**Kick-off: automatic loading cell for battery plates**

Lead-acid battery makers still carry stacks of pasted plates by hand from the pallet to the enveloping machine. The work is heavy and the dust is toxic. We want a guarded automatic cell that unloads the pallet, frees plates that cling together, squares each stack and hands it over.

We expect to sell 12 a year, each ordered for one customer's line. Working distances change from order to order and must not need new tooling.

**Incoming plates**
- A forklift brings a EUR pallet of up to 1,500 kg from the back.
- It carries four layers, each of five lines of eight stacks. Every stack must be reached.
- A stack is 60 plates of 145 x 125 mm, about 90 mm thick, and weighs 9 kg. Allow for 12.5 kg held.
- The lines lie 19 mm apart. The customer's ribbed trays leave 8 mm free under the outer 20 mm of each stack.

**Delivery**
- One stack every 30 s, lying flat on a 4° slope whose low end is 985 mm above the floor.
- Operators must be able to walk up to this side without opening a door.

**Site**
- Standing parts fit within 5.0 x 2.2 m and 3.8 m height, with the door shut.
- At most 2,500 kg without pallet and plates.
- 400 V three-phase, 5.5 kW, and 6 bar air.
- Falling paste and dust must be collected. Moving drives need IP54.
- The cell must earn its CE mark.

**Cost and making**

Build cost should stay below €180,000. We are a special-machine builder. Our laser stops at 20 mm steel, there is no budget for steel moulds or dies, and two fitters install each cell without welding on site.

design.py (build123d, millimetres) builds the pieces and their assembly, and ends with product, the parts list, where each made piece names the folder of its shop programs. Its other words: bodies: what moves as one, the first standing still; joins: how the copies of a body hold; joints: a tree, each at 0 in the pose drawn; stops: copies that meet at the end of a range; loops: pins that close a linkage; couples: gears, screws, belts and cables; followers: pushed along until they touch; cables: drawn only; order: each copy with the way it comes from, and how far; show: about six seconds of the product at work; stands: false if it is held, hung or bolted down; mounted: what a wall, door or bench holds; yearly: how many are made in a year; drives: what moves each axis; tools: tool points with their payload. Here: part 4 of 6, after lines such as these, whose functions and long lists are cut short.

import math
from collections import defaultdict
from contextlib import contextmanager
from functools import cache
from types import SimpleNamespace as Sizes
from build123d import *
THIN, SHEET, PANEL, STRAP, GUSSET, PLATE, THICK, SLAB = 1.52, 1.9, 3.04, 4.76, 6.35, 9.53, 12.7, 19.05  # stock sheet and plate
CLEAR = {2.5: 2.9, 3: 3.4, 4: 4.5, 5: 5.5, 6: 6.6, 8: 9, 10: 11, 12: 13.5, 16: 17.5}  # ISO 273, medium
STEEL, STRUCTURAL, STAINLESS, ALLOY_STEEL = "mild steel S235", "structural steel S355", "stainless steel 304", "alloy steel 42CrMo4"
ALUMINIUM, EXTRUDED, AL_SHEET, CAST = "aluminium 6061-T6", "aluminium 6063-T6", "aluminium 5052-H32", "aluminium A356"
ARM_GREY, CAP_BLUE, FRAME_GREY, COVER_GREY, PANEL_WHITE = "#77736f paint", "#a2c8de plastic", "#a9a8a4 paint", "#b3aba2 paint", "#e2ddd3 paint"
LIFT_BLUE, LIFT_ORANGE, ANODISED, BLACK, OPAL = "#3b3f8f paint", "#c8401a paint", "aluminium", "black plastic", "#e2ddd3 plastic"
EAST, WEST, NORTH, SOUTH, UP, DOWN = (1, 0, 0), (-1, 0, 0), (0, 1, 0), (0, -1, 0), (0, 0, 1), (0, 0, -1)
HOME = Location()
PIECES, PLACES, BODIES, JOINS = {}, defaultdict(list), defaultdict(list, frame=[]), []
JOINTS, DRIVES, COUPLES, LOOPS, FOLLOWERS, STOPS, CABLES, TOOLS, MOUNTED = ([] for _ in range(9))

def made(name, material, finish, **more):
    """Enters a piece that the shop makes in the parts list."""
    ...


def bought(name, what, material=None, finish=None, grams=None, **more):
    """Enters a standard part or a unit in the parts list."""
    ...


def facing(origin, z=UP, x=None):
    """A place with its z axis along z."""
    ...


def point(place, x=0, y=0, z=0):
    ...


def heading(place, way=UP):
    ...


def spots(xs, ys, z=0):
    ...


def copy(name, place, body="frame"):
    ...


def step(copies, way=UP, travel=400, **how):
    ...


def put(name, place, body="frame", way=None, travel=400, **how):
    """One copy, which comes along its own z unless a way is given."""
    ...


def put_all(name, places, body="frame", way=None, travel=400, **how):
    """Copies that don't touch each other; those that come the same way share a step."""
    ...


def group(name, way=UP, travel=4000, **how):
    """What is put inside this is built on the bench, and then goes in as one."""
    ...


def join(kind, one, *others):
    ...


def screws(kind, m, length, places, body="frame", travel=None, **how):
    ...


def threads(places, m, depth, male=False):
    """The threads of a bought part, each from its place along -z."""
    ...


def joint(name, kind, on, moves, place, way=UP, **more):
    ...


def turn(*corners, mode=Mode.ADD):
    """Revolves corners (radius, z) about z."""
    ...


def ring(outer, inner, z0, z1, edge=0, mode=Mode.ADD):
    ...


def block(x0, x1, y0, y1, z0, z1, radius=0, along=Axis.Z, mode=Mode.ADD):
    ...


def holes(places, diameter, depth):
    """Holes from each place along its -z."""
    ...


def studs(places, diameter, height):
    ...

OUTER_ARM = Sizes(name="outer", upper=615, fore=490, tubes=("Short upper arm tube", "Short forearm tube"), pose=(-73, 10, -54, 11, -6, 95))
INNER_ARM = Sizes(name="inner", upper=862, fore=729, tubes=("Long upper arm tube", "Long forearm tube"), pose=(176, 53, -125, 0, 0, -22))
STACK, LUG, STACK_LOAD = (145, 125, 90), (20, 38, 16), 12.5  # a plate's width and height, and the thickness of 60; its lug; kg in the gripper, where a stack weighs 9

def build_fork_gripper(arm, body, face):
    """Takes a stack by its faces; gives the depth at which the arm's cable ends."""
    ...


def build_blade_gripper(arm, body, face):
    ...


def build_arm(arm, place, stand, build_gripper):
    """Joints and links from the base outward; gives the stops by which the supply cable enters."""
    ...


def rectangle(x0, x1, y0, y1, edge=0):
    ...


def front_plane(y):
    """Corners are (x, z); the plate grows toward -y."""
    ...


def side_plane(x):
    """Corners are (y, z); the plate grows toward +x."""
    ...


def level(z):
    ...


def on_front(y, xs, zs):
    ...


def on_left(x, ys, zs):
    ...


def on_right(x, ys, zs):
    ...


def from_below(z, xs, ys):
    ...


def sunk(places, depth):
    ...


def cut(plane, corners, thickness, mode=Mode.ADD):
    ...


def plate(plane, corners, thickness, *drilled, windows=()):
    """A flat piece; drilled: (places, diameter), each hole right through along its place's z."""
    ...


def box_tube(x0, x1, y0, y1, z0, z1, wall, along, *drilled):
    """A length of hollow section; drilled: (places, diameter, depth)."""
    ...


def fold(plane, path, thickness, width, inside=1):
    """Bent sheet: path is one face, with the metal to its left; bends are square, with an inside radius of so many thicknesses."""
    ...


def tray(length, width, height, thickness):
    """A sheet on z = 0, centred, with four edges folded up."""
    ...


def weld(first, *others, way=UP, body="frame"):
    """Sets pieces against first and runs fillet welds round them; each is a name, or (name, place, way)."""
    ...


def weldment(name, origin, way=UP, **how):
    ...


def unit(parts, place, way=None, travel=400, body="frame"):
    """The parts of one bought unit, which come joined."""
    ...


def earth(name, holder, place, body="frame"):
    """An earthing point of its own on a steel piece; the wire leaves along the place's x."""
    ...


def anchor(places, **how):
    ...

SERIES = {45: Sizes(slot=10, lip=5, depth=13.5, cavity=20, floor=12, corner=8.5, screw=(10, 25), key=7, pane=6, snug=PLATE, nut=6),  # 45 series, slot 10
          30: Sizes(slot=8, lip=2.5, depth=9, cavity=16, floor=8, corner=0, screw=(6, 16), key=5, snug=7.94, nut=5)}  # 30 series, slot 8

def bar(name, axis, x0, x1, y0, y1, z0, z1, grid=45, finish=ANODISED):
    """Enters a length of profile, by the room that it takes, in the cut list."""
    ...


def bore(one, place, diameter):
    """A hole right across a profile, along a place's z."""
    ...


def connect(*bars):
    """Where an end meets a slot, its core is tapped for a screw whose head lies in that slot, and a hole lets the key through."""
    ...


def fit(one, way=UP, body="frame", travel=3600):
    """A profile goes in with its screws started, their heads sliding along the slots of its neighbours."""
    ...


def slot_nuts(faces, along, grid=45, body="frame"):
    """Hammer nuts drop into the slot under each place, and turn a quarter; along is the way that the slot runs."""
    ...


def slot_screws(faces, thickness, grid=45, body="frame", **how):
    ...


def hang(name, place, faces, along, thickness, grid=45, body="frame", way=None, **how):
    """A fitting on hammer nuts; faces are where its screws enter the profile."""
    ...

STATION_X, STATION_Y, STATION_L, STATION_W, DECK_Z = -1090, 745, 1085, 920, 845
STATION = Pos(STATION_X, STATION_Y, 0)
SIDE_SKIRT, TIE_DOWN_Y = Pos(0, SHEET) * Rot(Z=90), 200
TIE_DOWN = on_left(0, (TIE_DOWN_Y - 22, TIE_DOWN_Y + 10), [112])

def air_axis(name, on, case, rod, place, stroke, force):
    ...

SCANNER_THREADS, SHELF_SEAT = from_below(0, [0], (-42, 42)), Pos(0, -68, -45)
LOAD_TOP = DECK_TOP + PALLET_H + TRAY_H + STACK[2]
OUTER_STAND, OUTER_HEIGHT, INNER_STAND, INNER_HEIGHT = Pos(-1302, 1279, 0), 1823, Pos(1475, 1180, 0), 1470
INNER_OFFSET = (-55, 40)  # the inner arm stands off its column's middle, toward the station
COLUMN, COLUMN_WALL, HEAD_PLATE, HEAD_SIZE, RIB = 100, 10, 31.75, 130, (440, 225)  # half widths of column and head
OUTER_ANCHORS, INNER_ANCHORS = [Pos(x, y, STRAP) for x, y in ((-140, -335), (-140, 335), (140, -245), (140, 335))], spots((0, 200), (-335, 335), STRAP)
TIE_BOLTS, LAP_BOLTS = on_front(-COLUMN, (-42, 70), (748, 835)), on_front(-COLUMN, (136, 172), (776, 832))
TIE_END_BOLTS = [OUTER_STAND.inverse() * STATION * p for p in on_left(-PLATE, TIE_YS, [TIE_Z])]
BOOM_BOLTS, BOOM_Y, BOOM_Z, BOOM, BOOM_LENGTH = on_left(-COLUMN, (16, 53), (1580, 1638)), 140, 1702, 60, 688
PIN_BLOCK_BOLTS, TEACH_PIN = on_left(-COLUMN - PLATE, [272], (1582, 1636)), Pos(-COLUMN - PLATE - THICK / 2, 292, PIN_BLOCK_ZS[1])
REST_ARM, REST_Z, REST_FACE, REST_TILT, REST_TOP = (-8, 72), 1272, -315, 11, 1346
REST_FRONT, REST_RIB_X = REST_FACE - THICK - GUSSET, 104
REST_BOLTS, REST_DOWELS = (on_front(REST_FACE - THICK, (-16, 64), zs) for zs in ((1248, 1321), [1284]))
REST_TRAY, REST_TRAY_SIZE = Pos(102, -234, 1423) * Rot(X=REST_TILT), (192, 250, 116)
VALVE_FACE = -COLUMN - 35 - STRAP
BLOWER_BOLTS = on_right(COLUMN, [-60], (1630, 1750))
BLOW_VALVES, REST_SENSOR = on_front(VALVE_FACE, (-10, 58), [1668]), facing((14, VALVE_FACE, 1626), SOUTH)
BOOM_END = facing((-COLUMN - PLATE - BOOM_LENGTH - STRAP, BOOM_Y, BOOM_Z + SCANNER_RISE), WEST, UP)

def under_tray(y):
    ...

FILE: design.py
@made("Rest cheek", STEEL, FRAME_GREY)
def make_rest_cheek():
    top = under_tray(REST_FRONT)  # its two small holes are reamed for dowels once the rest is set
    slots = [rectangle(p.position.X - 18, p.position.X + 18, p.position.Z - 4.5, p.position.Z + 4.5, -4.4) for p in REST_BOLTS]
    return plate(front_plane(REST_FACE - THICK), [(-45, 1215, -6), (136, 1215, -6), (192, top - 30), (192, top), (REST_RIB_X, top), (REST_RIB_X, REST_TOP), (-45, REST_TOP, -6)], GUSSET, (REST_DOWELS, 5.8), windows=slots)


@made("Rest gusset", STEEL, FRAME_GREY)
def make_rest_gusset():
    y, tip = REST_FRONT, REST_FRONT - 18
    return plate(side_plane(REST_RIB_X), [(y, 1215), (y, under_tray(y)), (tip, under_tray(tip)), (tip, REST_TOP - 20), (y - 9, 1215)], GUSSET)


@made("Rest rib", STEEL, FRAME_GREY)
def make_rest_rib():
    y = REST_FRONT
    return plate(level(REST_TOP), [(4, y - 18, 10), (REST_RIB_X, y - 18), (REST_RIB_X, y + 40), (44, y + 110), (44, -COLUMN - 12), (4, -COLUMN - 12)], GUSSET)


@made("Rest web", STEEL, FRAME_GREY)
def make_rest_web():
    y0, y1, z = -200, -COLUMN - 18, REST_TOP + GUSSET
    return plate(side_plane(11), [(y0 - 45, z), (y1, z), (y1, under_tray(y1)), (y0, under_tray(y0))], GUSSET)


DUCT, DUCT_WALL, DUCT_BEND, DUCT_LEG = 60.3, 2.3, 51, 62
DUCT_AT, REST_GRIP = facing((-REST_TRAY_SIZE[0] / 2, 82, 62), WEST, DOWN), on_left(-REST_TRAY_SIZE[0] / 2, [2], [34])
HOPPER, HOPPER_DEEP = (150, 97), (52, 14)  # floor; depth at the left and at the right
HOPPER_SLOPE = (HOPPER_DEEP[0] - HOPPER_DEEP[1]) / HOPPER[0]
HOPPER_AT = Pos(-76, 60, 0) * Rot(Y=-math.degrees(math.atan(HOPPER_SLOPE))) * Pos(0, 0, -HOPPER_DEEP[0])
NEST_Z, NEST_STACK = REST_TRAY_SIZE[2] + GUSSET, (-4, -52)  # the middle of the stack's front face
REST_STOP = Pos(18, NEST_STACK[1] - 26, NEST_Z)


@made("Rest tray", STEEL, "#c2c0bb paint")
def make_rest_tray():
    with BuildPart() as dust_tray:
        tray(*REST_TRAY_SIZE, SHEET)
        holes([DUCT_AT], DUCT - 2 * DUCT_WALL, SHEET)
        holes(REST_GRIP, CLEAR[6], SHEET)
        cut(Plane.XY, rectangle(-68, 70, 20, 100, -8), SHEET, Mode.SUBTRACT)
    return dust_tray.part


@made("Rest hopper", STEEL, "#d6cbc2 paint")
def make_rest_hopper():
    (length, width), (deep, shallow), relief = HOPPER, HOPPER_DEEP, 2 * SHEET + 0.5
    with BuildPart() as hopper:  # catches the crumbs of paste that fall through the tray
        fold(side_plane(relief), [(-width / 2, deep), (-width / 2, 0), (width / 2, 0), (width / 2, deep)], SHEET, length - 2 * relief)
        cut(front_plane(width), [(0, deep), (length, shallow), (length, deep + 1), (0, deep + 1)], 2 * width, Mode.SUBTRACT)
        fold(front_plane(width / 2 - relief), [(0, deep - SHEET * HOPPER_SLOPE), (0, 0), (length, 0), (length, shallow)], SHEET, width - 2 * relief)
    return hopper.part


@bought("Rest grip", "tray grip 90 x 28, black, for one M6 screw", "PA6", BLACK, 20)
def make_rest_grip():
    with BuildPart() as grip:
        block(-45, 45, -14, 14, 0, 8, 12)
        holes([Pos(0, 0, 8)], CLEAR[6], 8)
        holes([Pos(0, 0, 8)], 11.5, 3.5)
    return grip.part


@bought("Duct elbow", "short-radius weld elbow 90 degrees, 60.3 x 2.3, radius 51, with one long leg for a hose", "mild steel", "#c2c0bb paint", 470)
def make_duct_elbow():
    with BuildPart() as elbow:  # starts along +z and turns toward +x
        with BuildSketch():
            Circle(DUCT / 2)
            Circle(DUCT / 2 - DUCT_WALL, mode=Mode.SUBTRACT)
        revolve(axis=Axis((DUCT_BEND, 0, 0), NORTH), revolution_arc=90)
        extrude(elbow.faces().filter_by(Axis.X).sort_by(Axis.X)[-1], DUCT_LEG)
    return elbow.part


@made("Rest plate", STEEL, "#c2c0bb paint")
def make_rest_plate():
    x, y, z = REST_TRAY_SIZE[0] / 2 + 5, REST_TRAY_SIZE[1] / 2 + 4, REST_TRAY_SIZE[2]
    return plate(level(z), rectangle(-x, x, -y, y, -6), GUSSET, windows=[rectangle(at - 6, at + 6, -35, 90, -5.9) for at in (-44, -18, 8, 34)])


@made("Rest nest", STEEL, "#f0e8d6 paint")
def make_rest_nest():
    x, y = NEST_STACK
    return plate(level(NEST_Z), rectangle(x - 86, x + 78, y - 14, 118, -6), THICK, windows=[rectangle(x - 58, x + 56, y + 10, 98, -10)])


@made("Rest stop", STEEL, "#8c8a86 paint")
def make_rest_stop():
    return plate(front_plane(0), rectangle(-24, 24, 0, 120), PLATE, (on_front(0, [0], [88]), 8))


@bought("Rest buffer", "plastic stop pad 52 x 26 with M8 stud", "PA6", "#efe2c4 plastic", 55, threads=threads([HOME], 8, 12, male=True))
def make_rest_buffer():
    with BuildPart() as pad:
        turn((0, -12), (4, -12), (4, 0), (14, 0), (14, 10), (26, 10), (26, 26, -5), (0, 26))
    return pad.part


@made("Valve plate", STEEL, "#9b9c98 paint")
def make_valve_plate():
    y = VALVE_FACE + STRAP
    with BuildPart() as angle:
        fold(level(1586), [(COLUMN, -40), (COLUMN, y), (-30, y)], STRAP, 202)
        holes(sunk(BLOWER_BOLTS, -STRAP), CLEAR[6], STRAP)
        holes([*BLOW_VALVES, REST_SENSOR], 5, STRAP)
    return angle.part


BLOW_INLET = 0, 148, 12


@bought("Blow valve", "blow-off valve 24 V with nozzle, coil, plug and push-in tee", "aluminium", "#55565a paint", 180)
def make_blow_valve():
    with BuildPart() as valve:
        block(-13, 13, -10, 12, 0, 4, 3)
        block(-13, 13, 9, 62, 0, 24, 2)
        studs([Pos(0, 22, 24)], 8, 8)
        x, y, z = BLOW_INLET
        studs([facing((x, 62, z), NORTH)], 8, y - 72)
        studs([facing((x, y - 10, z), NORTH)], 11, 10)
        studs([facing((x - 12, y, z), EAST)], 14, 24)
        block(13, 33, 22, 66, 2, 28, 3)  # coil and plug
        studs([facing((22, 66, 16), NORTH)], 12, 34)
        studs([facing((22, 100, 16), NORTH)], 8, 16)
        holes([Pos(0, 22, 32)], 3, 8)
        holes([Pos(0, 0, 4)], CLEAR[5], 4)
    return valve.part


@bought("Rest sensor", "photoelectric sensor 24 V with red lamp and M12 plug", "PBT", "#5c2426 plastic", 45)
def make_rest_sensor():
    with BuildPart() as sensor:
        block(-10, 10, -14, 10, 0, 4, 3)
        block(-14, 48, -34, -11, 0, 22, 3)
        block(2, 22, -28, -17, 22, 24, 4)  # lamp
        studs([facing((-14, -22, 11), WEST)], 15, 34)
        studs([facing((-48, -22, 11), WEST)], 9, 18)
        holes([Pos(0, 0, 4)], CLEAR[5], 4)
    return sensor.part


def build_pedestal(at, height, which, earth_at):
    base = put(f"{which} foot", at)
    post = weld(base, column := f"{which} column")[0]
    for rib in weld(base, *[("Pedestal rib", Rot(Z=a) * Pos(x)) for a in (0, 180) for x in (-68, 68)]):
        join("weld", rib, post)
    weld(post, (f"{which} head", Pos(0, 0, height)))
    earth(column, base, at * earth_at)
    MOUNTED.append(base)
    return post


def long_anchors(places):
    MOUNTED.extend(put_all("Long anchor", places, travel=40))


def build_outer_stand():
    at = OUTER_STAND
    put("Tie angle", at, way=SOUTH, travel=150)
    screws("Bolt", 8, 20, [at * p for p in TIE_END_BOLTS], travel=60)
    with weldment("outer pedestal", at, WEST, travel=1500):
        post = build_pedestal(at, OUTER_HEIGHT, "Outer", facing((-180, 250, SLAB), UP, NORTH))
        weld(weld(post, "Rest arm", way=SOUTH)[0], "Rest flange", way=SOUTH)
    long_anchors([at * p for p in OUTER_ANCHORS])
    with weldment("tie bracket", at, SOUTH, travel=150):
        weld(put("Tie plate", at), ("Tie rib", HOME, SOUTH))
    screws("Bolt", 10, 20, [at * p for p in sunk(TIE_BOLTS, -PLATE)])
    screws("Bolt", 8, 20, [at * p for p in sunk(LAP_BOLTS, -PLATE)])
    with weldment("boom", at, WEST, travel=300):
        weld(weld(put("Boom plate", at), "Boom", way=WEST)[0], ("Boom end", BOOM_END), way=WEST)
        put("Scanner", at * BOOM_END)
        screws("Button screw", 5, 12, [at * BOOM_END * p for p in sunk(SCANNER_THREADS, -STRAP)])
    screws("Bolt", 10, 20, [at * p for p in sunk(BOOM_BOLTS, -PLATE)])
    put("Pin block", at, way=WEST, travel=40)
    screws("Button screw", 8, 20, [at * p for p in sunk(PIN_BLOCK_BOLTS, -THICK)])
    put("Teach pin", at * TEACH_PIN, travel=20)
    put("Valve plate", at, way=SOUTH, travel=150)
    screws("Button screw", 6, 16, [at * p for p in sunk(BLOWER_BOLTS, -STRAP)], travel=60)
    for name, place in (*[("Blow valve", p) for p in BLOW_VALVES], ("Rest sensor", REST_SENSOR)):
        put(name, at * place, travel=60)
        screws("Button screw", 5, 8, [at * place * Pos(0, 0, 4)])
    tilted, top = at * REST_TRAY, heading(REST_TRAY)
    with weldment("stack rest", at, SOUTH, travel=300):
        cheek_plate = put("Rest cheek", at)
        gusset, rib = weld(cheek_plate, ("Rest gusset", HOME, SOUTH), ("Rest rib", HOME, UP))
        web = weld(rib, "Rest web")[0]
        with weldment("rest tray", tilted, top, travel=100):
            dust_tray = put("Rest tray", tilted)
            weld(dust_tray, ("Rest hopper", HOPPER_AT, DOWN), ("Duct elbow", DUCT_AT, WEST))
            join("weld", dust_tray, put("Nut M6", tilted * REST_GRIP[0] * Pos(0, 0, -SHEET) * Rot(X=180), travel=30))
            nest = weld(weld(dust_tray, "Rest plate", way=top)[0], "Rest nest", ("Rest stop", REST_STOP), way=top)[0]
        join("weld", dust_tray, gusset, web)
        put("Rest buffer", tilted * REST_STOP * facing((0, 0, 88), NORTH), travel=60)
        put("Rest grip", grip := tilted * facing(REST_GRIP[0].position, WEST, NORTH))
        screws("Button screw", 6, 12, [grip * Pos(0, 0, 4.5)], travel=40)
    screws("Bolt", 8, 16, [at * p for p in sunk(REST_BOLTS, -GUSSET)])
    stack = put("Positive stack", tilted * facing((NEST_STACK[0], NEST_STACK[1] + STACK[2], NEST_Z + THICK + STACK[1] / 2), SOUTH), way=top, travel=150)
    join("rests", stack, nest)
    return build_arm(OUTER_ARM, at * Pos(0, 0, OUTER_HEIGHT), "frame", build_fork_gripper)


def build_inner_stand():
    with weldment("inner pedestal", INNER_STAND, EAST, travel=600):
        build_pedestal(INNER_STAND, INNER_HEIGHT, "Inner", facing((140, -270, SLAB), UP, SOUTH))
    long_anchors([INNER_STAND * p for p in INNER_ANCHORS])
    return build_arm(INNER_ARM, INNER_STAND * Pos(*INNER_OFFSET, INNER_HEIGHT), "frame", build_blade_gripper)


# ---------------------------------------------------------------- camera column, hold-down arm and pallet stop

MAST_X, MAST_Y, MAST, MAST_WALL, MAST_TOP = 58, 612, 100, 6, 2428
HOLD_X, HOLD_Y, HOLD_TOP = (105, 155), (470, 550), 748
FENDER, FENDER_X, FENDER_Y, FENDER_POST_X, FENDER_POST_TOP = 80, (110, 520), 355, 170, 420  # a pallet that is pushed in from the back ends on the fender
MAST_ANCHORS = spots([-42], (230, 450, 670), STRAP)
MAST_TIE, POST_TIE = on_front(MAST_Y, [76], (635, 685)), on_left(HOLD_X[0], [528], (635, 685))
BEAM_X, BEAM_Z, BEAM_YS = MAST_X + 50, MAST_TOP + PLATE, (450, 1250)
BEAM_BOLTS = from_below(BEAM_Z, (BEAM_X - 22.5, BEAM_X + 22.5), (MAST_Y - 22, MAST_Y + MAST + 22))
# The arm swings over the corner of the load and presses on it, so that the layer stays put while a stack is drawn out; it swings clear for the lift
HOLD_AXIS = Pos(sum(HOLD_X) / 2, sum(HOLD_Y) / 2, HOLD_TOP + PLATE)
HOLD_SCREWS, HOLD_BODY, HOLD_SLEEVE, HOLD_ROD, HOLD_STROKE, HOLD_SWING, HOLD_REACH, HOLD_PAD = spots([0], (-31, 31), 8), 150, 203, 295, 100, 72, 150, 12
HOLD_ARM, HOLD_ARM_SCREWS = HOLD_AXIS * Rot(Z=HOLD_SWING - 90), spots((-11, 11), [0], HOLD_ROD)
HOLD_GAP = round(HOLD_AXIS.position.Z + HOLD_ROD - HOLD_PAD - LOAD_TOP, 1)
HOLD_CYLINDER = "swivel and linear air actuator 32 x 100 with foot flange, 480 N and 5 N m at 6 bar"


@made("Mast foot", STEEL, FRAME_GREY)
def make_mast_foot():
    x, toe, y = MAST_X + MAST + 8, FENDER_POST_X + FENDER + 12, FENDER_Y + FENDER + 2
    corners = [(-75, 190, -10), (x, 190, -10), (toe, FENDER_Y - 12, -10), (toe, y, -10), (x, y), (x, MAST_Y + MAST + 8, -10), (-75, MAST_Y + MAST + 8, -10)]
    return plate(level(0), corners, SLAB, (MAST_ANCHORS, CLEAR[12]))


@made("Camera mast", STEEL, FRAME_GREY)
def make_camera_mast():
    return box_tube(MAST_X, MAST_X + MAST, MAST_Y, MAST_Y + MAST, SLAB, MAST_TOP, MAST_WALL, Axis.Z, (MAST_TIE, 6, MAST_WALL))


@made("Mast head", STEEL, FRAME_GREY)
def make_mast_head():
    return plate(level(MAST_TOP), rectangle(MAST_X - 3, MAST_X + MAST + 3, MAST_Y - 38, MAST_Y + MAST + 38, -6), PLATE, (BEAM_BOLTS, CLEAR[6]), ([Pos(BEAM_X, MAST_Y + MAST / 2, MAST_TOP)], 20))


@made("Hold-down post", STEEL, FRAME_GREY)
def make_hold_down_post():
    return box_tube(*HOLD_X, *HOLD_Y, SLAB, HOLD_TOP, MAST_WALL, Axis.Z, (POST_TIE, 6, MAST_WALL))


@made("Hold-down seat", STEEL, FRAME_GREY)
def make_hold_down_seat():
    return plate(level(-PLATE), rectangle(-31, 31, -55, 55, -6), PLATE, (HOLD_SCREWS, 6))


@made("Side post", STEEL, FRAME_GREY)
def make_side_post():
    return box_tube(FENDER_POST_X, FENDER_POST_X + FENDER, FENDER_Y, FENDER_Y + FENDER, SLAB, FENDER_POST_TOP, 4, Axis.Z)


@made("Post head", STEEL, FRAME_GREY)
def make_post_head():
    middle = Pos(FENDER_POST_X + FENDER / 2, FENDER_Y + FENDER / 2, FENDER_POST_TOP)
    return plate(level(FENDER_POST_TOP), rectangle(FENDER_POST_X - 28, FENDER_POST_X + FENDER + 28, FENDER_Y - 8, FENDER_Y + FENDER + 2, -6), PLATE, ([middle], 20))


@made("Pallet fender", STEEL, FRAME_GREY)
def make_pallet_fender():
    return box_tube(*FENDER_X, FENDER_Y, FENDER_Y + FENDER, FENDER_POST_TOP + PLATE, FENDER_POST_TOP + PLATE + FENDER, 4, Axis.X)


@made("Mast tie", STEEL, "#c2c4c6 paint")
def make_mast_tie():
    x, y, low, high = HOLD_X[0], MAST_Y, 608, 712
    with BuildPart() as angle:
        fold(level(low), [(x, HOLD_Y[0] + 36), (x, y), (MAST_X - 8, y)], STRAP, high - low)
        fillet([e for e in angle.edges() if abs(e.length - STRAP) < 0.01 and (e.center().X < MAST_X - 7 or e.center().Y < HOLD_Y[0] + 37)], 12)
        holes(sunk(MAST_TIE + POST_TIE, -STRAP), CLEAR[6], STRAP)
    return angle.part


@bought("Hold-down cylinder", HOLD_CYLINDER, "aluminium", ANODISED, 900)
def make_hold_down_cylinder():
    with BuildPart() as cylinder:
        block(-24, 24, -39, 39, 0, 8, 4)
        block(-23, 23, -23, 23, 8, HOLD_BODY, 5)
        for turn_to in (0, 90, 180, 270):  # grooves for the position switches
            with Locations(Rot(Z=turn_to) * Pos(23, 0, HOLD_BODY / 2 + 4)):
                Box(8, 6, HOLD_BODY - 40, mode=Mode.SUBTRACT)
        holes([Pos(0, 0, HOLD_BODY)], 24.1, HOLD_BODY - 10)
        holes(HOLD_SCREWS, CLEAR[6], 8)
    return cylinder.part


@bought("Hold-down sleeve", HOLD_CYLINDER, "steel", "chrome", 330)
def make_hold_down_sleeve():
    with BuildPart() as sleeve:
        ring(24, 0, 12 + HOLD_GAP, HOLD_SLEEVE)
        holes([Pos(0, 0, HOLD_SLEEVE)], 14.08, 100)
    return sleeve.part


@bought("Hold-down spindle", HOLD_CYLINDER, "steel", "chrome", 280, threads=threads(HOLD_ARM_SCREWS, 5, 9))
def make_hold_down_spindle():
    with BuildPart() as spindle:
        turn((0, HOLD_SLEEVE - 99.9), (7, HOLD_SLEEVE - 99.9), (7, HOLD_ROD - 10), (17, HOLD_ROD - 10), (17, HOLD_ROD), (0, HOLD_ROD))
        holes(HOLD_ARM_SCREWS, 5, 9)
    return spindle.part


@made("Hold-down arm", ALUMINIUM, "#8f908c paint")
def make_hold_down_arm():
    return plate(level(HOLD_ROD), rectangle(-25, HOLD_REACH + 18, -25, 25, -10), THICK, (HOLD_ARM_SCREWS, CLEAR[5]), ([Pos(HOLD_REACH, 0, HOLD_ROD)], 8))


@bought("Hold-down pad", "pressure pad 54 x 12 with M8 stud, black", "PA6", BLACK, 40, threads=threads([Pos(0, 0, 12)], 8, 12, male=True))
def make_hold_down_pad():
    with BuildPart() as pad:
        turn((0, 12), (4, 12), (4, 0), (27, 0), (27, -HOLD_PAD, -2), (0, -HOLD_PAD))
    return pad.part


CAMERA_FIXINGS = from_below(0, (-22.5, 22.5), [0])
CAMERA, CAMERA_AT = "3D vision camera with projector, 24 V 40 W, Ethernet", Pos(BEAM_X + 180, BEAM_YS[0], BEAM_Z - 14)
CAMERA_PARTS, CAMERA_SIZE = ("Stack camera", "Camera optics"), (74, 150, 92)
CAMERA_THREADS, CAMERA_HANGERS = on_left(0, (40, 105), [68]), on_right(BEAM_X + 45, (BEAM_YS[0] + 40, BEAM_YS[0] + 105), [BEAM_Z + 22.5])


@made("Camera bracket", STEEL, "#8b9088 paint")
def make_camera_bracket():
    (x1, y, z), x0 = CAMERA_AT.position, BEAM_X + 45
    with BuildPart() as channel:
        fold(level(z + 18), [(x0, y + 125), (x0, y + 4), (x1, y + 4), (x1, y + 125)], STRAP, 66)
        holes(sunk(CAMERA_HANGERS, -STRAP), CLEAR[6], STRAP)
        holes([CAMERA_AT * p for p in sunk(CAMERA_THREADS, -STRAP)], CLEAR[5], STRAP)
    return channel.part


@bought("Stack camera", CAMERA, "aluminium", "#d9a21c paint", 1100, threads=threads(CAMERA_THREADS, 5, 10))
def make_stack_camera():
    x, y, z = CAMERA_SIZE
    with BuildPart() as camera:
        cut(Plane.XY, [(0, 0, -5), (x, 0, -8), (x, y - 12), (0, y - 12)], z)
        block(0, 8, y - 12, y, 0, 18)
        holes(CAMERA_THREADS, 5, 10)
    return camera.part


@bought("Camera optics", CAMERA, "aluminium", "#2e2d34 paint", 800)
def make_camera_optics():
    x, y, z = CAMERA_SIZE
    with BuildPart() as optics:
        block(6, x - 6, 6, y - 6, -12, 0, 12)
        studs(spots([x / 2], (38, y - 38), -20), 44, 8)
        holes([p * Rot(X=180) for p in spots([x / 2], (38, y - 38), -20)], 32, 4)
        block(8, x - 6, y - 12, y, -12, z + 12)
        for rise in range(22, z - 12, 14):  # cooling fins
            block(8, x - 6, y, y + 100, rise, rise + 5)
        cut(side_plane(8), [(10, z), (y - 12, z), (y - 12, z + 36, 18), (10, z + 44, 16)], x - 14)  # cap over the plugs
    return optics.part


@bought("Lug camera", "2D camera with ring light, 24 V 10 W, Ethernet, on its bracket", "aluminium", "#3a3c3e paint", 600)
def make_lug_camera():
    with BuildPart() as camera:
        block(-42, 42, -14, 80, -5, 0)
        block(-35, 35, 18, 80, -80, -5, 8)
        studs([Pos(0, 49, -115)], 48, 35)
        holes(sunk(CAMERA_FIXINGS, -5), CLEAR[6], 5)
    return camera.part


def build_mast():
    with weldment("camera column", HOME, SOUTH, travel=1200):
        MOUNTED.append(foot := put("Mast foot", HOME))
        mast, post, side = weld(foot, "Camera mast", "Hold-down post", "Side post")
        earth("mast", foot, facing((110, 300, SLAB)))
        weld(mast, "Mast head")
        weld(post, ("Hold-down seat", HOLD_AXIS))
        weld(weld(side, "Post head")[0], "Pallet fender")
    long_anchors(MAST_ANCHORS)
    put("Mast tie", HOME, way=WEST, travel=80)
    screws("Button screw", 6, 12, sunk(MAST_TIE + POST_TIE, -STRAP), travel=30)
    step(parts := [copy("Hold-down cylinder", HOLD_AXIS), copy("Hold-down sleeve", HOLD_AXIS, "hold-down"), copy("Hold-down spindle", HOLD_ARM, "hold-down swing")])
    screws("Button screw", 6, 16, [HOLD_AXIS * p for p in HOLD_SCREWS])
    with group("hold-down arm with its pad", travel=100):
        put("Hold-down arm", HOLD_ARM, "hold-down swing")
        put("Hold-down pad", HOLD_ARM * Pos(HOLD_REACH, 0, HOLD_ROD), "hold-down swing", DOWN, 40)
    screws("Cap screw", 5, 20, [HOLD_ARM * p for p in sunk(HOLD_ARM_SCREWS, -THICK)], "hold-down swing")
    air_axis("hold-down", "frame", *parts[:2], HOLD_AXIS * Pos(0, 0, HOLD_BODY - 20), [-HOLD_GAP, HOLD_STROKE - HOLD_GAP], 480)
    joint("hold-down swing", "hinge", "hold-down", "hold-down swing", HOLD_AXIS * Pos(0, 0, HOLD_SLEEVE - 40), range=[-HOLD_SWING, 0])
    DRIVES.append({"joint": "hold-down swing", "by": parts[1:], "rated": 5, "peak": 5, "speed": 180, "brake": False})
    with group("camera beam", travel=300):
        fit(bar("Camera beam", "Y", BEAM_X - 45, BEAM_X + 45, *BEAM_YS, BEAM_Z, BEAM_Z + 45))
        slot_nuts(BEAM_BOLTS, NORTH)
        place = Pos(BEAM_X, 930, BEAM_Z)
        hang("Lug camera", place, [place * p for p in CAMERA_FIXINGS], NORTH, 5)
        hang("Camera bracket", HOME, CAMERA_HANGERS, NORTH, STRAP)
        unit(CAMERA_PARTS, CAMERA_AT, EAST, 100)
        screws("Button screw", 5, 12, [CAMERA_AT * p for p in sunk(CAMERA_THREADS, -STRAP)], travel=60)
    slot_screws(BEAM_BOLTS, PLATE)


# ---------------------------------------------------------------- delivery table
# Its origin is on the floor under its front left corner.

TABLE_X, TABLE_Y, TABLE_L, TABLE_W, TABLE_H, TABLE_LEG, TABLE_WALL, TABLE_RIM = -2566, 612, 860, 1108, 660, 40, 5, 45
TABLE = Pos(TABLE_X, TABLE_Y, 0)
TABLE_FRAME = 630, 856
TABLE_IN = THIN + TABLE_LEG / 2
TABLE_LEGS = [Pos(x, y) * Rot(Z=a) for x, y, a in ((TABLE_IN, TABLE_IN, 0), (TABLE_L - TABLE_IN, TABLE_IN, 90), (TABLE_L - TABLE_IN, TABLE_W - TABLE_IN, 180), (TABLE_IN, TABLE_W - TABLE_IN, 270))]
TABLE_SIDES = [Pos(TABLE_L / 2, 0), Pos(TABLE_L / 2, TABLE_W) * Rot(Z=180), Pos(0, TABLE_W / 2) * Rot(Z=-90), Pos(TABLE_L, TABLE_W / 2) * Rot(Z=90)]
TABLE_ZS, TABLE_INLET, TABLE_ANCHORS = [598], 990, [Pos(80, 555, STRAP), Pos(740, 120, STRAP)]
FRAME_BOLTS = from_below(TABLE_H, (120, 510), (22.5, TABLE_FRAME[1] - 22.5))
# The fixture rises toward the back on two wedges. Its sizes are those before it is tilted about the front edge of its plate
FIXTURE_X, FIXTURE_YS, FIXTURE_BASE_Z, FIXTURE_TOP, FIXTURE_SLOPE, PLATE_YS = -1840, (900, 1490), TABLE_H + TABLE_RIM, 848, 4, (880, 1570)
FIXTURE_Z, WEDGE_XS = FIXTURE_BASE_Z + PLATE, (FIXTURE_X - 86, FIXTURE_X + 60)
FIXTURE = Pos(0, PLATE_YS[0], FIXTURE_BASE_Z) * Rot(X=FIXTURE_SLOPE) * Pos(0, -PLATE_YS[0], -FIXTURE_BASE_Z)
FIXTURE_FEET = from_below(FIXTURE_Z - PLATE, (FIXTURE_X - 22.5, FIXTURE_X + 22.5), [y + 22.5 for y in FIXTURE_YS])
RUNNER_XS, CORNER, CORNER_WALL = (-1947, -1778), 36, 4  # a stack is laid flat across the runners, and the lower fork leaves between them
CORNER_HOLES = [Pos(22.5), facing((0, 0, 22.5), EAST)]
SIDE_PAD = facing((TABLE_X + (TABLE_L + TABLE_FRAME[0] + 1) / 2, TABLE_Y + TABLE_W / 2, TABLE_H + TABLE_RIM), DOWN)


def table_screws(length):
    """A cover hangs on four screws along its top."""
    return on_front(0, [(length - 2 * TABLE_IN) * (k / 3 - 0.5) for k in range(4)], TABLE_ZS)


@made("Table strip", STEEL, COVER_GREY)
def make_table_strip():
    """It takes the middle screws of an end cover or of a side cover."""
    return plate(front_plane(THIN + GUSSET), rectangle(-200, 200, TABLE_ZS[0] - 16, TABLE_H - STRAP), GUSSET, (table_screws(TABLE_L)[1:3] + table_screws(TABLE_W)[1:3], 5))


@made("Table leg", STEEL, COVER_GREY)
def make_table_leg():
    h = TABLE_LEG / 2
    return box_tube(-h, h, -h, h, STRAP, TABLE_H - STRAP, TABLE_WALL, Axis.Z, (on_front(-h, [0], TABLE_ZS) + on_left(-h, [0], TABLE_ZS), 5, TABLE_WALL))


@made("Table floor", STEEL, COVER_GREY)
def make_table_floor():
    return plate(level(0), rectangle(THIN, TABLE_L - THIN, THIN, TABLE_W - THIN), STRAP, (TABLE_ANCHORS, CLEAR[12]), windows=[rectangle(700, 800, 650, 850, -20)])


@made("Table top", STEEL, COVER_GREY)
def make_table_top():
    return plate(level(TABLE_H - STRAP), rectangle(0, TABLE_L, 0, TABLE_W), STRAP, (FRAME_BOLTS, CLEAR[6]), windows=[rectangle(690, 800, 100, 1000, -20), rectangle(100, 530, 920, 1040, -20)])


def table_cover(length, inset, *windows):
    return plate(front_plane(THIN), rectangle(inset - length / 2, length / 2 - inset, 0, TABLE_H - STRAP - 0.5), THIN, (table_screws(length), CLEAR[5]), windows=windows)


@made("Table end cover", STEEL, "#9d958c paint")
def make_table_end_cover():
    return table_cover(TABLE_L, 0)


@made("Table side cover", STEEL, "#9d958c paint")
def make_table_side_cover():
    return table_cover(TABLE_W, THIN + 0.5)


@made("Table inlet cover", STEEL, "#9d958c paint")
def make_table_inlet_cover():
    return table_cover(TABLE_W, THIN + 0.5, rectangle(TABLE_INLET - TABLE_W / 2 - 70, TABLE_INLET - TABLE_W / 2 + 50, 15, 65, -20))


@made("Table side pad", STEEL, FRAME_GREY)
def make_table_side_pad():
    with BuildPart() as pad:
        tray(TABLE_L - TABLE_FRAME[0] - 1, TABLE_W, TABLE_RIM, PANEL)
        holes([SIDE_PAD.inverse() * facing((*point(FIXTURE * p)[:2], FIXTURE_BASE_Z)) for p in FIXTURE_FEET], 30, PANEL)  # for the key
    return pad.part


@made("Table rear pad", STEEL, FRAME_GREY)
def make_table_rear_pad():
    with BuildPart() as pad:
        tray(TABLE_FRAME[0], TABLE_W - TABLE_FRAME[1] - 1, TABLE_RIM, PANEL)
    return pad.part


@made("Fixture wedge", STEEL, "#7e7d79 paint")
def make_fixture_wedge():
    ends = [point(FIXTURE, 0, y, FIXTURE_BASE_Z)[1:] for y in (PLATE_YS[0] + 100, PLATE_YS[1] - 10)]
    return plate(side_plane(0), [*[(y, FIXTURE_BASE_Z) for y, _ in ends], *ends[::-1]], GUSSET)

@made("Fixture plate", STEEL, "#7e7d79 paint")
def make_fixture_plate():
    (y0, y1), x = PLATE_YS, FIXTURE_X
    return plate(level(FIXTURE_BASE_Z), [(x - 90, y0, -6), (x + 70, y0, -6), (x + 70, y1, -6), (x - 130, y1, -6), (x - 130, y0 + 200)], PLATE, (FIXTURE_FEET, CLEAR[10]))


@bought("Arm controller", "robot control box 460 x 450 x 255: computer, safety board, 48 V 1.5 kW supply", "steel", "#b9bbbd paint", 12000)
def make_arm_controller():
    with BuildPart() as box:
        block(-230, 230, -127, 127, 0, 450, 12, Axis.Y)
    return box.part


@bought("Corner bracket", "die-cast corner bracket 36 x 36 for profile 45", "aluminium", "#d8d4cc paint", 35)
def make_corner_bracket():
    side, wall = CORNER, CORNER_WALL
    with BuildPart() as bracket:
        cut(front_plane(19), [(0, 0), (side, 0), (side, wall), (wall, side), (0, side)], 38)
        block(wall, side, -16, 16, wall, side, mode=Mode.SUBTRACT)
        holes(sunk(CORNER_HOLES, -wall), CLEAR[6], wall)
    return bracket.part


def corner_bracket(place):
    """Stands on one profile, and bears on the side of another that lies across it."""
    faces = [place * p for p in CORNER_HOLES]
    slot_nuts(faces[:1], heading(place, EAST))
    slot_nuts(faces[1:], heading(place, NORTH))
    put("Corner bracket", place, way=heading(place, (0.6, 0, 0.8)), travel=30)
    slot_screws(faces, CORNER_WALL)


def cross_bolt(upper, place):
    """A screw through a profile that lies across another, into a nut in the lower one."""
    bore(upper, place, CLEAR[6])
    return place


def build_table():
    at, top = TABLE, TABLE_H + TABLE_RIM
    x0, y0, x1, y1 = TABLE_X, TABLE_Y, TABLE_X + TABLE_FRAME[0], TABLE_Y + TABLE_FRAME[1]
    ends = [bar("Table end rail", "X", x0, x1, y, y + 45, TABLE_H, top) for y in (y0, y1 - 45)]
    sides = [bar("Table side rail", "Y", x, x + 45, y0 + 45, y1 - 45, TABLE_H, top) for x in (x0, x1 - 45)]
    connect(*ends, *sides)
    posts = [bar("Fixture post", "Z", FIXTURE_X - 45, FIXTURE_X + 45, y, y + 45, FIXTURE_Z, FIXTURE_TOP) for y in FIXTURE_YS]
    beam = bar("Fixture beam", "Y", FIXTURE_X - 45, FIXTURE_X + 45, FIXTURE_YS[0], FIXTURE_YS[1] + 45, FIXTURE_TOP, FIXTURE_TOP + 45)
    connect(*posts, beam)
    posts[0].member.tapped |= {(0, x, 0) for x in (-22.5, 22.5)}
    crosses = [bar("Fixture cross rail", "X", -1960, -1720, y, y + 45, FIXTURE_TOP + 45, FIXTURE_TOP + 90) for y in (920, 1370)]
    runners = [bar("Fixture runner", "Y", x, x + 45, FIXTURE_YS[0], 1440, FIXTURE_TOP + 90, FIXTURE_TOP + 135) for x in RUNNER_XS]
    with weldment("delivery table", at, WEST, travel=1500):
        MOUNTED.append(floor := put("Table floor", at))
        legs = weld(floor, *[("Table leg", p) for p in TABLE_LEGS])
        lid = weld(legs[0], "Table top")[0]
        join("weld", lid, *legs[1:])
        weld(lid, *[("Table strip", p, heading(p, SOUTH)) for p in TABLE_SIDES])
        weld(lid, ("Table rear pad", facing((TABLE_FRAME[0] / 2, (TABLE_W + TABLE_FRAME[1] + 1) / 2, top), DOWN)))
        with weldment("side pad with the fixture's plate", HOME, travel=200):
            wedges = weld(pad := put("Table side pad", SIDE_PAD), *[("Fixture wedge", Pos(x)) for x in WEDGE_XS])
            join("weld", put("Fixture plate", FIXTURE), *wedges)
        join("weld", lid, pad)
        earth("table", floor, at * facing((560, 1030, STRAP), UP, SOUTH))
        with group("table frame", WEST, 800):
            for rail in ends:
                fit(rail)
            for rail, way in zip(sides, (WEST, EAST)):
                fit(rail, way, travel=200)
            slot_nuts([at * p for p in FRAME_BOLTS], EAST)
        slot_screws([at * p for p in FRAME_BOLTS], STRAP, path=[[0, 0, -150]])
        with group("delivery fixture", travel=300):
            tilted = lambda way: heading(FIXTURE, way)
            for one in (*posts, beam, *crosses, *runners):
                one.place, one.screws = FIXTURE * one.place, [FIXTURE * p for p in one.screws]
            fit(beam)
            for post, way in zip(posts, (SOUTH, NORTH)):
                fit(post, tilted(way), travel=400)
            for rails, z, along, bolts in ((crosses, FIXTURE_TOP + 45, NORTH, lambda r: [(FIXTURE_X + k * 22.5, r.low[1] + 22.5) for k in (-1, 1)]), (runners, FIXTURE_TOP + 90, EAST, lambda r: [(r.low[0] + 22.5, c.low[1] + 22.5) for c in crosses])):
                for rail in rails:
                    faces = [cross_bolt(rail, FIXTURE * Pos(x, y, z)) for x, y in bolts(rail)]
                    slot_nuts(faces, tilted(along))
                    fit(rail, tilted(UP), travel=100)
                    screws("Cap screw", 6, 40, sunk(faces, SERIES[45].depth - 45))
                for y, way in ((crosses[0].high[1], NORTH), (crosses[1].low[1], SOUTH)) * (rails is crosses):
                    corner_bracket(FIXTURE * facing((FIXTURE_X - 22.5, y, z), UP, way))
            for x, way in ((runners[0].high[0], EAST), (runners[1].low[0], WEST)):
                corner_bracket(FIXTURE * facing((x, crosses[0].low[1] + 22.5, FIXTURE_TOP + 90), UP, way))
        screws("Button screw", 10, 25, [FIXTURE * p for p in FIXTURE_FEET])
    anchor([at * p for p in TABLE_ANCHORS])
    for box in put_all("Arm controller", [at * Pos(380, y, STRAP) for y in (330, 780)], way=WEST, travel=900):
        join("rests", box, floor)
    for k, place in enumerate(TABLE_SIDES):
        put(("Table end cover", "Table end cover", "Table side cover", "Table inlet cover")[k], at * place, way=heading(place, SOUTH), travel=100)
        screws("Button screw", 5, 8, [at * place * p for p in table_screws(TABLE_L if k < 2 else TABLE_W)], travel=60)


# ---------------------------------------------------------------- enclosure
# The origin is the outer corner of the near post; x runs along the door, y into the cell.

WIDTH, DEPTH, HEIGHT, RAIL, POST = 1845, 1665, 3425, 45, 90
SLOT, TOP_RAIL, HEAD_RAIL, LINTEL = RAIL / 2, HEIGHT - RAIL, 2670, 2590
DOOR_POST, SILL, LEFT_RAILS, RIGHT_SILL = 1225, 112, (98, 857, 2690, TOP_RAIL), 180
BAY_X, BAY_FRONT_RAILS, BAY_LEFT_RAILS = -300, (DECK_Z, 1790, HEAD_RAIL, TOP_RAIL), (1370, HEAD_RAIL, TOP_RAIL)
REAR_POST, REAR_LINTEL = WIDTH - POST + BAY_X, 2130
DOOR_X, DOOR_Z, DOOR_RAILS, DOOR_SWING = (95, 1220), (100, 2583), (862, 1010, 2150), 135
HINGE_X, HINGE_OUT, HINGE_LEAF, HINGE_ZS = DOOR_POST - 2.5, 12, 6, [149 + k * 796 for k in range(4)]
PANEL_FACE = SLOT + SERIES[RAIL].slot / 2 - PANEL
BRACKET, STATION_BRACKET = Sizes(reach=85, width=50, height=97, top=40), Sizes(reach=108, width=78, height=134, top=26)
BRACKET_FIXINGS, STATION_BRACKET_AT, BRACKET_SLOT = on_right(0, [0], (42, 80)), Pos(STATION_X, STATION_Y + TIE_DOWN_Y, 0) * Rot(Z=180), 22
BRACKET_ANCHOR = Pos(63, 4, STRAP)


def bracket_web(s):
    """An upright on x = 0, and a web folded from it, with its upper outer corner cut off."""
    t, y = STRAP, s.width / 2
    fold(level(t), [(0, y), (0, -y), (s.reach, -y)], t, s.height - t)
    cut(front_plane(t - y), [(s.reach, 26), (s.reach, s.height), (s.top, s.height)], t, Mode.SUBTRACT)


def bracket_foot(s):
    return plate(level(0), rectangle(0, s.reach, -s.width / 2, s.width / 2), STRAP, ([BRACKET_ANCHOR], CLEAR[12]))


@made("Floor bracket", STEEL, "#a3a09a paint")
def make_floor_bracket():
    with BuildPart() as web:
        bracket_web(BRACKET)
        holes(sunk(BRACKET_FIXINGS, -STRAP), CLEAR[6], STRAP)
    return web.part


@made("Floor bracket foot", STEEL, "#a3a09a paint")
def make_floor_bracket_foot():
    return bracket_foot(BRACKET)


@made("Station bracket", STEEL, COVER_GREY)
def make_station_bracket():
    r = CLEAR[6] / 2
    with BuildPart() as web:  # its slots follow the levelling feet
        bracket_web(STATION_BRACKET)
        for _, y, z in (point(STATION_BRACKET_AT.inverse() * STATION * p) for p in TIE_DOWN):
            cut(side_plane(0), rectangle(y - r, y + r, z - BRACKET_SLOT - r, z + r + 2, 0.1 - r), STRAP, Mode.SUBTRACT)
    return web.part


@made("Station bracket foot", STEEL, COVER_GREY)
def make_station_bracket_foot():
    return bracket_foot(STATION_BRACKET)


def stand_bracket(name, place, way=None, **how):
    with weldment(f"{name} {len(PLACES[name]) + 1} on its foot", place, way or heading(place, EAST), travel=30):
        MOUNTED.append(foot := put(f"{name} foot", place))
        weld(foot, name)
    anchor([place * BRACKET_ANCHOR], **how)


def foot_bracket(x, y, way):
    place = facing((x, y, 0), UP, way)
    slot_nuts(faces := [place * p for p in BRACKET_FIXINGS], UP)
    stand_bracket("Floor bracket", place)
    slot_screws(faces, STRAP)


# Door fittings
DOOR_HINGE = "hinge 50 x 85 for 45 profile, black"
HINGE_HOLES = [spots([k * (SLOT + 2.5)], (-15, 15)) for k in (1, -1)]
HANDLE_AT, HANDLE_HOLES = facing((252, 0, DOOR_RAILS[1] + 3 * SLOT), SOUTH), spots((-80, 80), [0])
SWITCH_AT, SWITCH_HOLES = facing((POST, 3 * SLOT, 1200), EAST), spots([0], (-45, 45))
ACTUATOR, ACTUATOR_AT = 8, facing((DOOR_X[0] + SLOT, RAIL, SWITCH_AT.position.Z), NORTH)
BUFFER_D, BUFFER_REACH, STOP_FIXINGS = 40, 150, on_front(0, (1180, 1380), [LINTEL + SLOT])
BUFFER_AT = Pos(HINGE_X, -HINGE_OUT, LINTEL) * Rot(Z=DOOR_SWING) * Pos(-BUFFER_REACH, HINGE_OUT - BUFFER_D / 2)


@bought("Hinge leaf", DOOR_HINGE, "zinc", BLACK, 90)
def make_hinge_leaf():
    with BuildPart() as leaf:
        block(9, 42, -25, 25, 0, HINGE_LEAF, 4)
        for y in (-25, 10):
            studs([facing((0, y, HINGE_OUT), NORTH)], 16, 15)
            block(0, 12, y, y + 15, 0, HINGE_OUT)
        studs([facing((0, -10, HINGE_OUT), NORTH)], 8, 20)
        holes(sunk(HINGE_HOLES[0], -HINGE_LEAF), CLEAR[6], HINGE_LEAF)
    return leaf.part


@bought("Hinge knuckle", DOOR_HINGE, "zinc", BLACK, 70)
def make_hinge_knuckle():
    with BuildPart() as leaf:
        block(-42, -9, -25, 25, 0, HINGE_LEAF, 4)
        studs([facing((0, -9.95, HINGE_OUT), NORTH)], 16, 19.9)
        block(-12, 0, -9.95, 9.95, 0, HINGE_OUT)
        holes([facing((0, 10, HINGE_OUT), NORTH)], 8.08, 20)
        holes(sunk(HINGE_HOLES[1], -HINGE_LEAF), CLEAR[6], HINGE_LEAF)
    return leaf.part


@bought("Door handle", "bow handle 185, black", "PA6-GF30", BLACK, 110)
def make_door_handle():
    with BuildPart() as handle:
        cut(front_plane(13), [(-92, 0), (-68, 0), (-60, 36, -10), (60, 36, -10), (68, 0), (92, 0), (92, 8), (76, 50, -18), (-76, 50, -18), (-92, 8)], 26)
        holes(sunk(HANDLE_HOLES, -8), CLEAR[6], 8)
        holes(sunk(HANDLE_HOLES, -50), 12, 42)
    return handle.part


@bought("Door switch", "safety door switch with magnetic guard locking 24 V 500 N, two channels", "PBT-GF30", "#e3b71c plastic", 300)
def make_door_switch():
    with BuildPart() as switch:
        block(ACTUATOR - SLOT, SLOT - 2, -58, 58, 0, 6)
        block(ACTUATOR - SLOT, SLOT - 2, -34, 34, 6, 44)
        holes(sunk(SWITCH_HOLES, -6), CLEAR[6], 6)
    return switch.part


@bought("Door actuator", "coded steel counter plate for the guard's magnet", "steel", "zinc steel", 250)
def make_door_actuator():
    with BuildPart() as counter:
        block(-17, 17, -58, 58, 0, ACTUATOR, 4)
        holes(sunk(SWITCH_HOLES, -ACTUATOR), CLEAR[6], ACTUATOR)
    return counter.part


ISOLATOR_AT, POST_EARTH = facing((WIDTH, DEPTH - 3 * SLOT, 1300), EAST), facing((3 * SLOT, POST, 330), NORTH, DOWN)


@bought("Main switch", "enclosed main switch 400 V 32 A, four poles, with padlock handle and glands", "PC", "#dedbd2 plastic", 480)
def make_main_switch():
    with BuildPart() as isolator:
        block(-20, 20, -110, 110, 0, 4)
        block(-45, 45, -70, 70, 4, 68, 6)
        block(-6, 6, -28, 28, 68, 85, 3)
        holes(sunk(GRIP_HOLES, -4), CLEAR[6], 4)
    return isolator.part


@made("Door stop bracket", STRUCTURAL, "zinc steel")
def make_door_stop_bracket():
    x0, x1, reach = 1155, 1405, 140
    with BuildPart() as bracket:
        fold(side_plane(x0), [(-reach, LINTEL), (0, LINTEL), (0, LINTEL + RAIL)], STRAP, x1 - x0, 2)  # S355 wants the wider bend
        cut(level(LINTEL), [(x0, -20), (x0, -reach), (x0 + 140, -reach)], STRAP, Mode.SUBTRACT)
        holes(sunk(STOP_FIXINGS, -STRAP), CLEAR[6], STRAP)
        holes([BUFFER_AT * Pos(0, 0, STRAP)], CLEAR[8], STRAP)
    return bracket.part


@bought("Door buffer", "door stop 40 x 45 with M8 stud, black", "PA6", BLACK, 75, threads=threads([Pos(0, 0, 14)], 8, 14, male=True))
def make_door_buffer():
    with BuildPart() as buffer:
        turn((0, 14), (4, 14), (4, 0), (BUFFER_D / 2, 0), (BUFFER_D / 2, -45, -4), (0, -45))
    return buffer.part


GUARD_FRAME_FIXINGS = on_front(STATION_Y, [BAY_X + SLOT], (1000, 1340, 1680)) + on_front(STATION_Y, (-220, -35), [z + SLOT for z in BAY_FRONT_RAILS[:2]])


@made("Bay frame", "galvanised steel DX51D", "zinc steel")
def make_bay_frame():
    return plate(front_plane(STATION_Y), rectangle(BAY_X + 4, -2, DECK_Z + 8, BAY_FRONT_RAILS[1] + RAIL), THIN, (GUARD_FRAME_FIXINGS, CLEAR[6]), windows=[rectangle(-243, -50, 922, 1782, -4)])


CURTAIN_HOLES = spots([0], (-765, 765))


@bought("Light curtain", "safety light curtain bar 1500, 24 V 5 W, 30 mm resolution", "aluminium", "#b8b6b0 paint", 2100)
def make_light_curtain():
    with BuildPart() as curtain:
        block(-16, 16, -780, 780, 0, 4)
        block(-16, 16, -750, 750, 4, 38, 4, Axis.Y)
        holes(sunk(CURTAIN_HOLES, -4), CLEAR[6], 4)
    return curtain.part


# Hand-held panels and their junction box; z = 0 is the side panel, which their screws pass from inside
HOLDER_THREADS, HOOK_THREADS = from_below(0, (-45, 45), [0]), from_below(0, [0], (-12, 12))
DARK_PENDANT, LIGHT_PENDANTS, JUNCTION, HOOK = (facing((1578, PANEL_FACE, 1592), SOUTH), [facing((1515, PANEL_FACE, z), SOUTH) for z in (1072, 759)], facing((1546, PANEL_FACE, 298), SOUTH), facing((1545, PANEL_FACE, 1262), SOUTH))
PANEL_SCREWS = [at * p for at in (DARK_PENDANT, *LIGHT_PENDANTS, JUNCTION) for p in sunk(HOLDER_THREADS, -PANEL)] + [HOOK * p for p in sunk(HOOK_THREADS, -PANEL)]
PENDANT_FACE, SCREEN = 102, 1.5


def pendant(width, height, corner, stop_x):
    with BuildPart() as case:
        block(-70, 70, -60, 60, 0, PENDANT_FACE - 42, 10)
        block(-width / 2, width / 2, -height / 2, height / 2, PENDANT_FACE - 42, PENDANT_FACE, corner)
        fillet(case.faces().sort_by(Axis.Z)[-1].edges(), 5)
        studs([facing((0, -height / 2 + 1, PENDANT_FACE - 24), SOUTH)], 18, 28)
        block(12 - width / 2, width / 2 - 12, 12 - height / 2, height / 2 - 12, PENDANT_FACE - 38, PENDANT_FACE - 12, mode=Mode.SUBTRACT)
        holes([facing((0, -height / 2 - 27, PENDANT_FACE - 24), SOUTH)], 8, 40)
        holes(HOLDER_THREADS, 6, 12)
        holes([pendant_stop(height, stop_x)], 16, 12)
    return case.part


def pendant_stop(height, x):
    return Pos(x, height / 2 - 24, PENDANT_FACE) if x < 0 else facing((x, height / 2, PENDANT_FACE - 22), NORTH)


def pendant_threads(height, x):
    return threads(HOLDER_THREADS, 6, 12) + threads([pendant_stop(height, x)], 16, 12)


DARK_SIZE, LIGHT_SIZE = (246, 214, 14, 40), (278, 228, 26, -85)


@bought("Lift pendant", "hand-held touch panel 10 inch, 24 V 12 W, with wall holder", "PC-ABS", "#2c2d30 plastic", 1700, threads=pendant_threads(DARK_SIZE[1], DARK_SIZE[3]))
def make_lift_pendant():
    return pendant(*DARK_SIZE)


@bought("Teach pendant", "robot teach pendant 12 inch, 24 V 15 W, with wall holder", "PC-ABS", "#aab4bb plastic", 1900, threads=pendant_threads(LIGHT_SIZE[1], LIGHT_SIZE[3]))
def make_teach_pendant():
    return pendant(*LIGHT_SIZE)


def screen(width, height):
    with BuildPart() as glass:
        block(-width / 2, width / 2, -height / 2, height / 2, 0, SCREEN, 2)
    return glass.part


@bought("Pendant screen", "touch screen 200 x 150", "glass", "#c9d8e2 plastic", 110)
def make_pendant_screen():
    return screen(200, 150)


@bought("Pendant stop", "emergency stop button 16 mm, mushroom 30, two contacts", "PA6", "#d83a2a plastic", 18, threads=threads([HOME], 16, 10, male=True))
def make_pendant_stop():
    with BuildPart() as button:
        turn((0, -10), (8, -10), (8, 0), (11, 0), (11, 8), (15, 8), (15, 20, -5), (0, 20))
    return button.part


@bought("Junction box", "pendant junction box 160 x 115 x 100 with terminals and glands", "aluminium", "#55544f paint", 1100, threads=threads(HOLDER_THREADS, 6, 12))
def make_junction_box():
    with BuildPart() as box:
        block(-80, 80, -57, 57, 0, 104, 8)
        block(-82, 82, -59, 59, 84, 86, 9)
        studs([facing((x, -56, 50), SOUTH) for x in (-50, 0, 50)], 22, 22)
        holes(HOLDER_THREADS, 6, 12)
    return box.part


@bought("Cable hook", "wall hook for coiled cable, 130 deep, black", "steel", "black paint", 150, threads=threads(HOOK_THREADS, 6, 10))
def make_cable_hook():
    with BuildPart() as hook:
        block(-30, 30, -22, 22, 0, 10, 4)
        cut(side_plane(-30), [(-22, 10), (-16, 10), (-16, 124, -8), (40, 124), (40, 130), (-22, 130, -14)], 60)
        block(-24, 24, -23, 34, 16, 131, mode=Mode.SUBTRACT)
        holes(HOOK_THREADS, 6, 10)
    return hook.part


# On the near post
LAMP_AT, LAMP_D, LAMP_LENGTH, LAMP_END, LAMP_OUT = facing((SLOT, 0, 2835), SOUTH), 56, 325, 28, 38
LAMP_HOLE = Pos(0, LAMP_LENGTH / 2 + 12)
BOX_AT, BOX_HOLES, BOX_FACE, BUTTON_YS = facing((RAIL, 0, 1288), SOUTH), spots([-SLOT], (-128, 128)), 80, (86, 42, 2, -38, -78)
BUTTON_THREAD = [{"male": True, "d": 22, "pitch": 1.5, "from": [0, 0, 0], "to": [0, 0, -12]}]
GRIP_AT, GRIP_HOLES = facing((0, 3 * SLOT, 1352), WEST, SOUTH), spots([0], (-100, 100))
MONITOR_SIZE, MONITOR_DEEP, MONITOR_AT = (545, 322), 45, Pos(-175, 137, 1922) * Rot(Z=16) * facing((45, 0, 0), WEST, SOUTH)
VESA, MONITOR_FIXINGS = from_below(0, (-50, 50), (-50, 50)), on_left(0, [3 * SLOT], (1862, 1982))  # VESA 100
HANGER_YS, HANGER_DROP, HANGER_HALF, HANGER_OUT, HANGER_SLEEVE = (563, 249), 110, 23, 112, 84
LAMP, MONITOR, HANGER = "LED signal lamp 24 V 6 W, three colours, 56 x 325, on two feet", "monitor 24 inch, 24 V 25 W", "double wall hook of 7 mm wire, 112 deep, with plastic sleeves"
BAY_SWITCH_AT = facing((RAIL, STATION_Y + SLOT, 1075), EAST)


@bought("Lamp end", LAMP, "PA6", "#b9bcae plastic", 60)
def make_lamp_end():
    with BuildPart() as end:
        studs([facing((0, LAMP_LENGTH / 2 - LAMP_END, LAMP_OUT), NORTH)], LAMP_D - 8, LAMP_END)
        block(-12, 12, LAMP_LENGTH / 2 - LAMP_END, LAMP_LENGTH / 2, 0, LAMP_OUT)
        block(-12, 12, LAMP_LENGTH / 2, LAMP_LENGTH / 2 + 24, 0, 4)
        holes([LAMP_HOLE * Pos(0, 0, 4)], CLEAR[6], 4)
        holes([facing((0, LAMP_LENGTH / 2, LAMP_OUT), NORTH)], 6.5, LAMP_END)
    return end.part


@bought("Signal lamp", LAMP, "PC", "#d4fb7a plastic", 260)
def make_signal_lamp():
    with BuildPart() as lamp:
        studs([facing((0, LAMP_END - LAMP_LENGTH / 2, LAMP_OUT), NORTH)], LAMP_D, LAMP_LENGTH - 2 * LAMP_END)
    return lamp.part


@bought("Button box", "control station 75 x 228 with five 22 mm holes, on a wall plate", "PC", "#dedbd2 plastic", 420, threads=[{**BUTTON_THREAD[0], "male": False, "from": [0, y, BOX_FACE], "to": [0, y, BOX_FACE - 14]} for y in BUTTON_YS])
def make_button_box():
    with BuildPart() as box:
        block(-38, 38, -140, 140, 0, 4, 4)
        block(-37, 37, -114, 114, 4, BOX_FACE, 6)
        studs([facing((0, -113, 35), SOUTH)], 26, 32)
        block(-33, 33, -110, 110, 8, BOX_FACE - 14, mode=Mode.SUBTRACT)
        holes([facing((0, -145, 35), SOUTH)], 12, 36)
        holes(spots([0], BUTTON_YS, BOX_FACE), 22, 14)
        holes(sunk(BOX_HOLES, -4), CLEAR[6], 4)
    return box.part


def push_button(*head):
    with BuildPart() as button:
        turn((0, -12), (11, -12), (11, 0), *head)
    return button.part


FLUSH_HEAD = (15, 0), (15, 10, 2), (11.5, 10), (11.5, 8), (0, 8)


@bought("Stop button", "emergency stop button 22 mm, mushroom 40, two contacts 24 V", "PA6", "#d8323a plastic", 45, threads=BUTTON_THREAD)
def make_stop_button():
    return push_button((17, 0), (13, 20), (20, 20), (20, 42, -8), (0, 42))


@bought("Reset button", "lit push button 22 mm, blue, 24 V", "PA6", "#7fd0f5 plastic", 20, threads=BUTTON_THREAD)
def make_reset_button():
    return push_button(*FLUSH_HEAD)


@bought("Start button", "push button 22 mm, green, 24 V", "PA6", "#4c7a3c plastic", 20, threads=BUTTON_THREAD)
def make_start_button():
    return push_button(*FLUSH_HEAD)


@bought("Halt button", "push button 22 mm, black, 24 V", "PA6", BLACK, 20, threads=BUTTON_THREAD)
def make_halt_button():
    return push_button(*FLUSH_HEAD)


@bought("Entry button", "push button 22 mm, white, 24 V", "PA6", "#cfcac2 plastic", 20, threads=BUTTON_THREAD)
def make_entry_button():
    return push_button(*FLUSH_HEAD)


@bought("Enabling switch", "three-position enabling grip switch 24 V in its holder", "PA6", "#f0701a plastic", 240)
def make_enabling_switch():
    with BuildPart() as grip:
        block(-10, 10, -110, 110, 0, 4)
        block(-26, 14, -87, 87, 4, 46, 8, Axis.Y)
        studs([Pos(-6, y, 46) for y in (0, 30)], 20, 4)
        studs([facing((-16, -86, 25), SOUTH)], 10, 26)
        holes(sunk(GRIP_HOLES, -4), CLEAR[6], 4)
    return grip.part


@bought("Bay switch", "shuttle stop station with mushroom button 24 V", "PA6", BLACK, 180)
def make_bay_switch():
    with BuildPart() as station:
        block(-10, 10, -110, 110, 0, 4)
        block(-20, 20, -85, 85, 4, 50, 5, Axis.Y)
        studs([Pos(0, 65, 50)], 32, 28)
        holes(sunk(GRIP_HOLES, -4), CLEAR[6], 4)
    return station.part


@bought("Monitor", MONITOR, "PC-ABS", "#3a4652 plastic", 3600, threads=threads(VESA, 4, 10))
def make_monitor():
    w, h = (v / 2 for v in MONITOR_SIZE)
    with BuildPart() as case:
        block(-w, w, -h, h, MONITOR_DEEP - 14, MONITOR_DEEP, 4)
        block(-190, 190, -120, 110, 0, MONITOR_DEEP - 14, 30)
        holes(VESA, 4, 10)
    return case.part


@bought("Monitor screen", MONITOR, "glass", "#9cc8dc plastic", 600)
def make_monitor_screen():
    return screen(MONITOR_SIZE[0] - 14, MONITOR_SIZE[1] - 16)
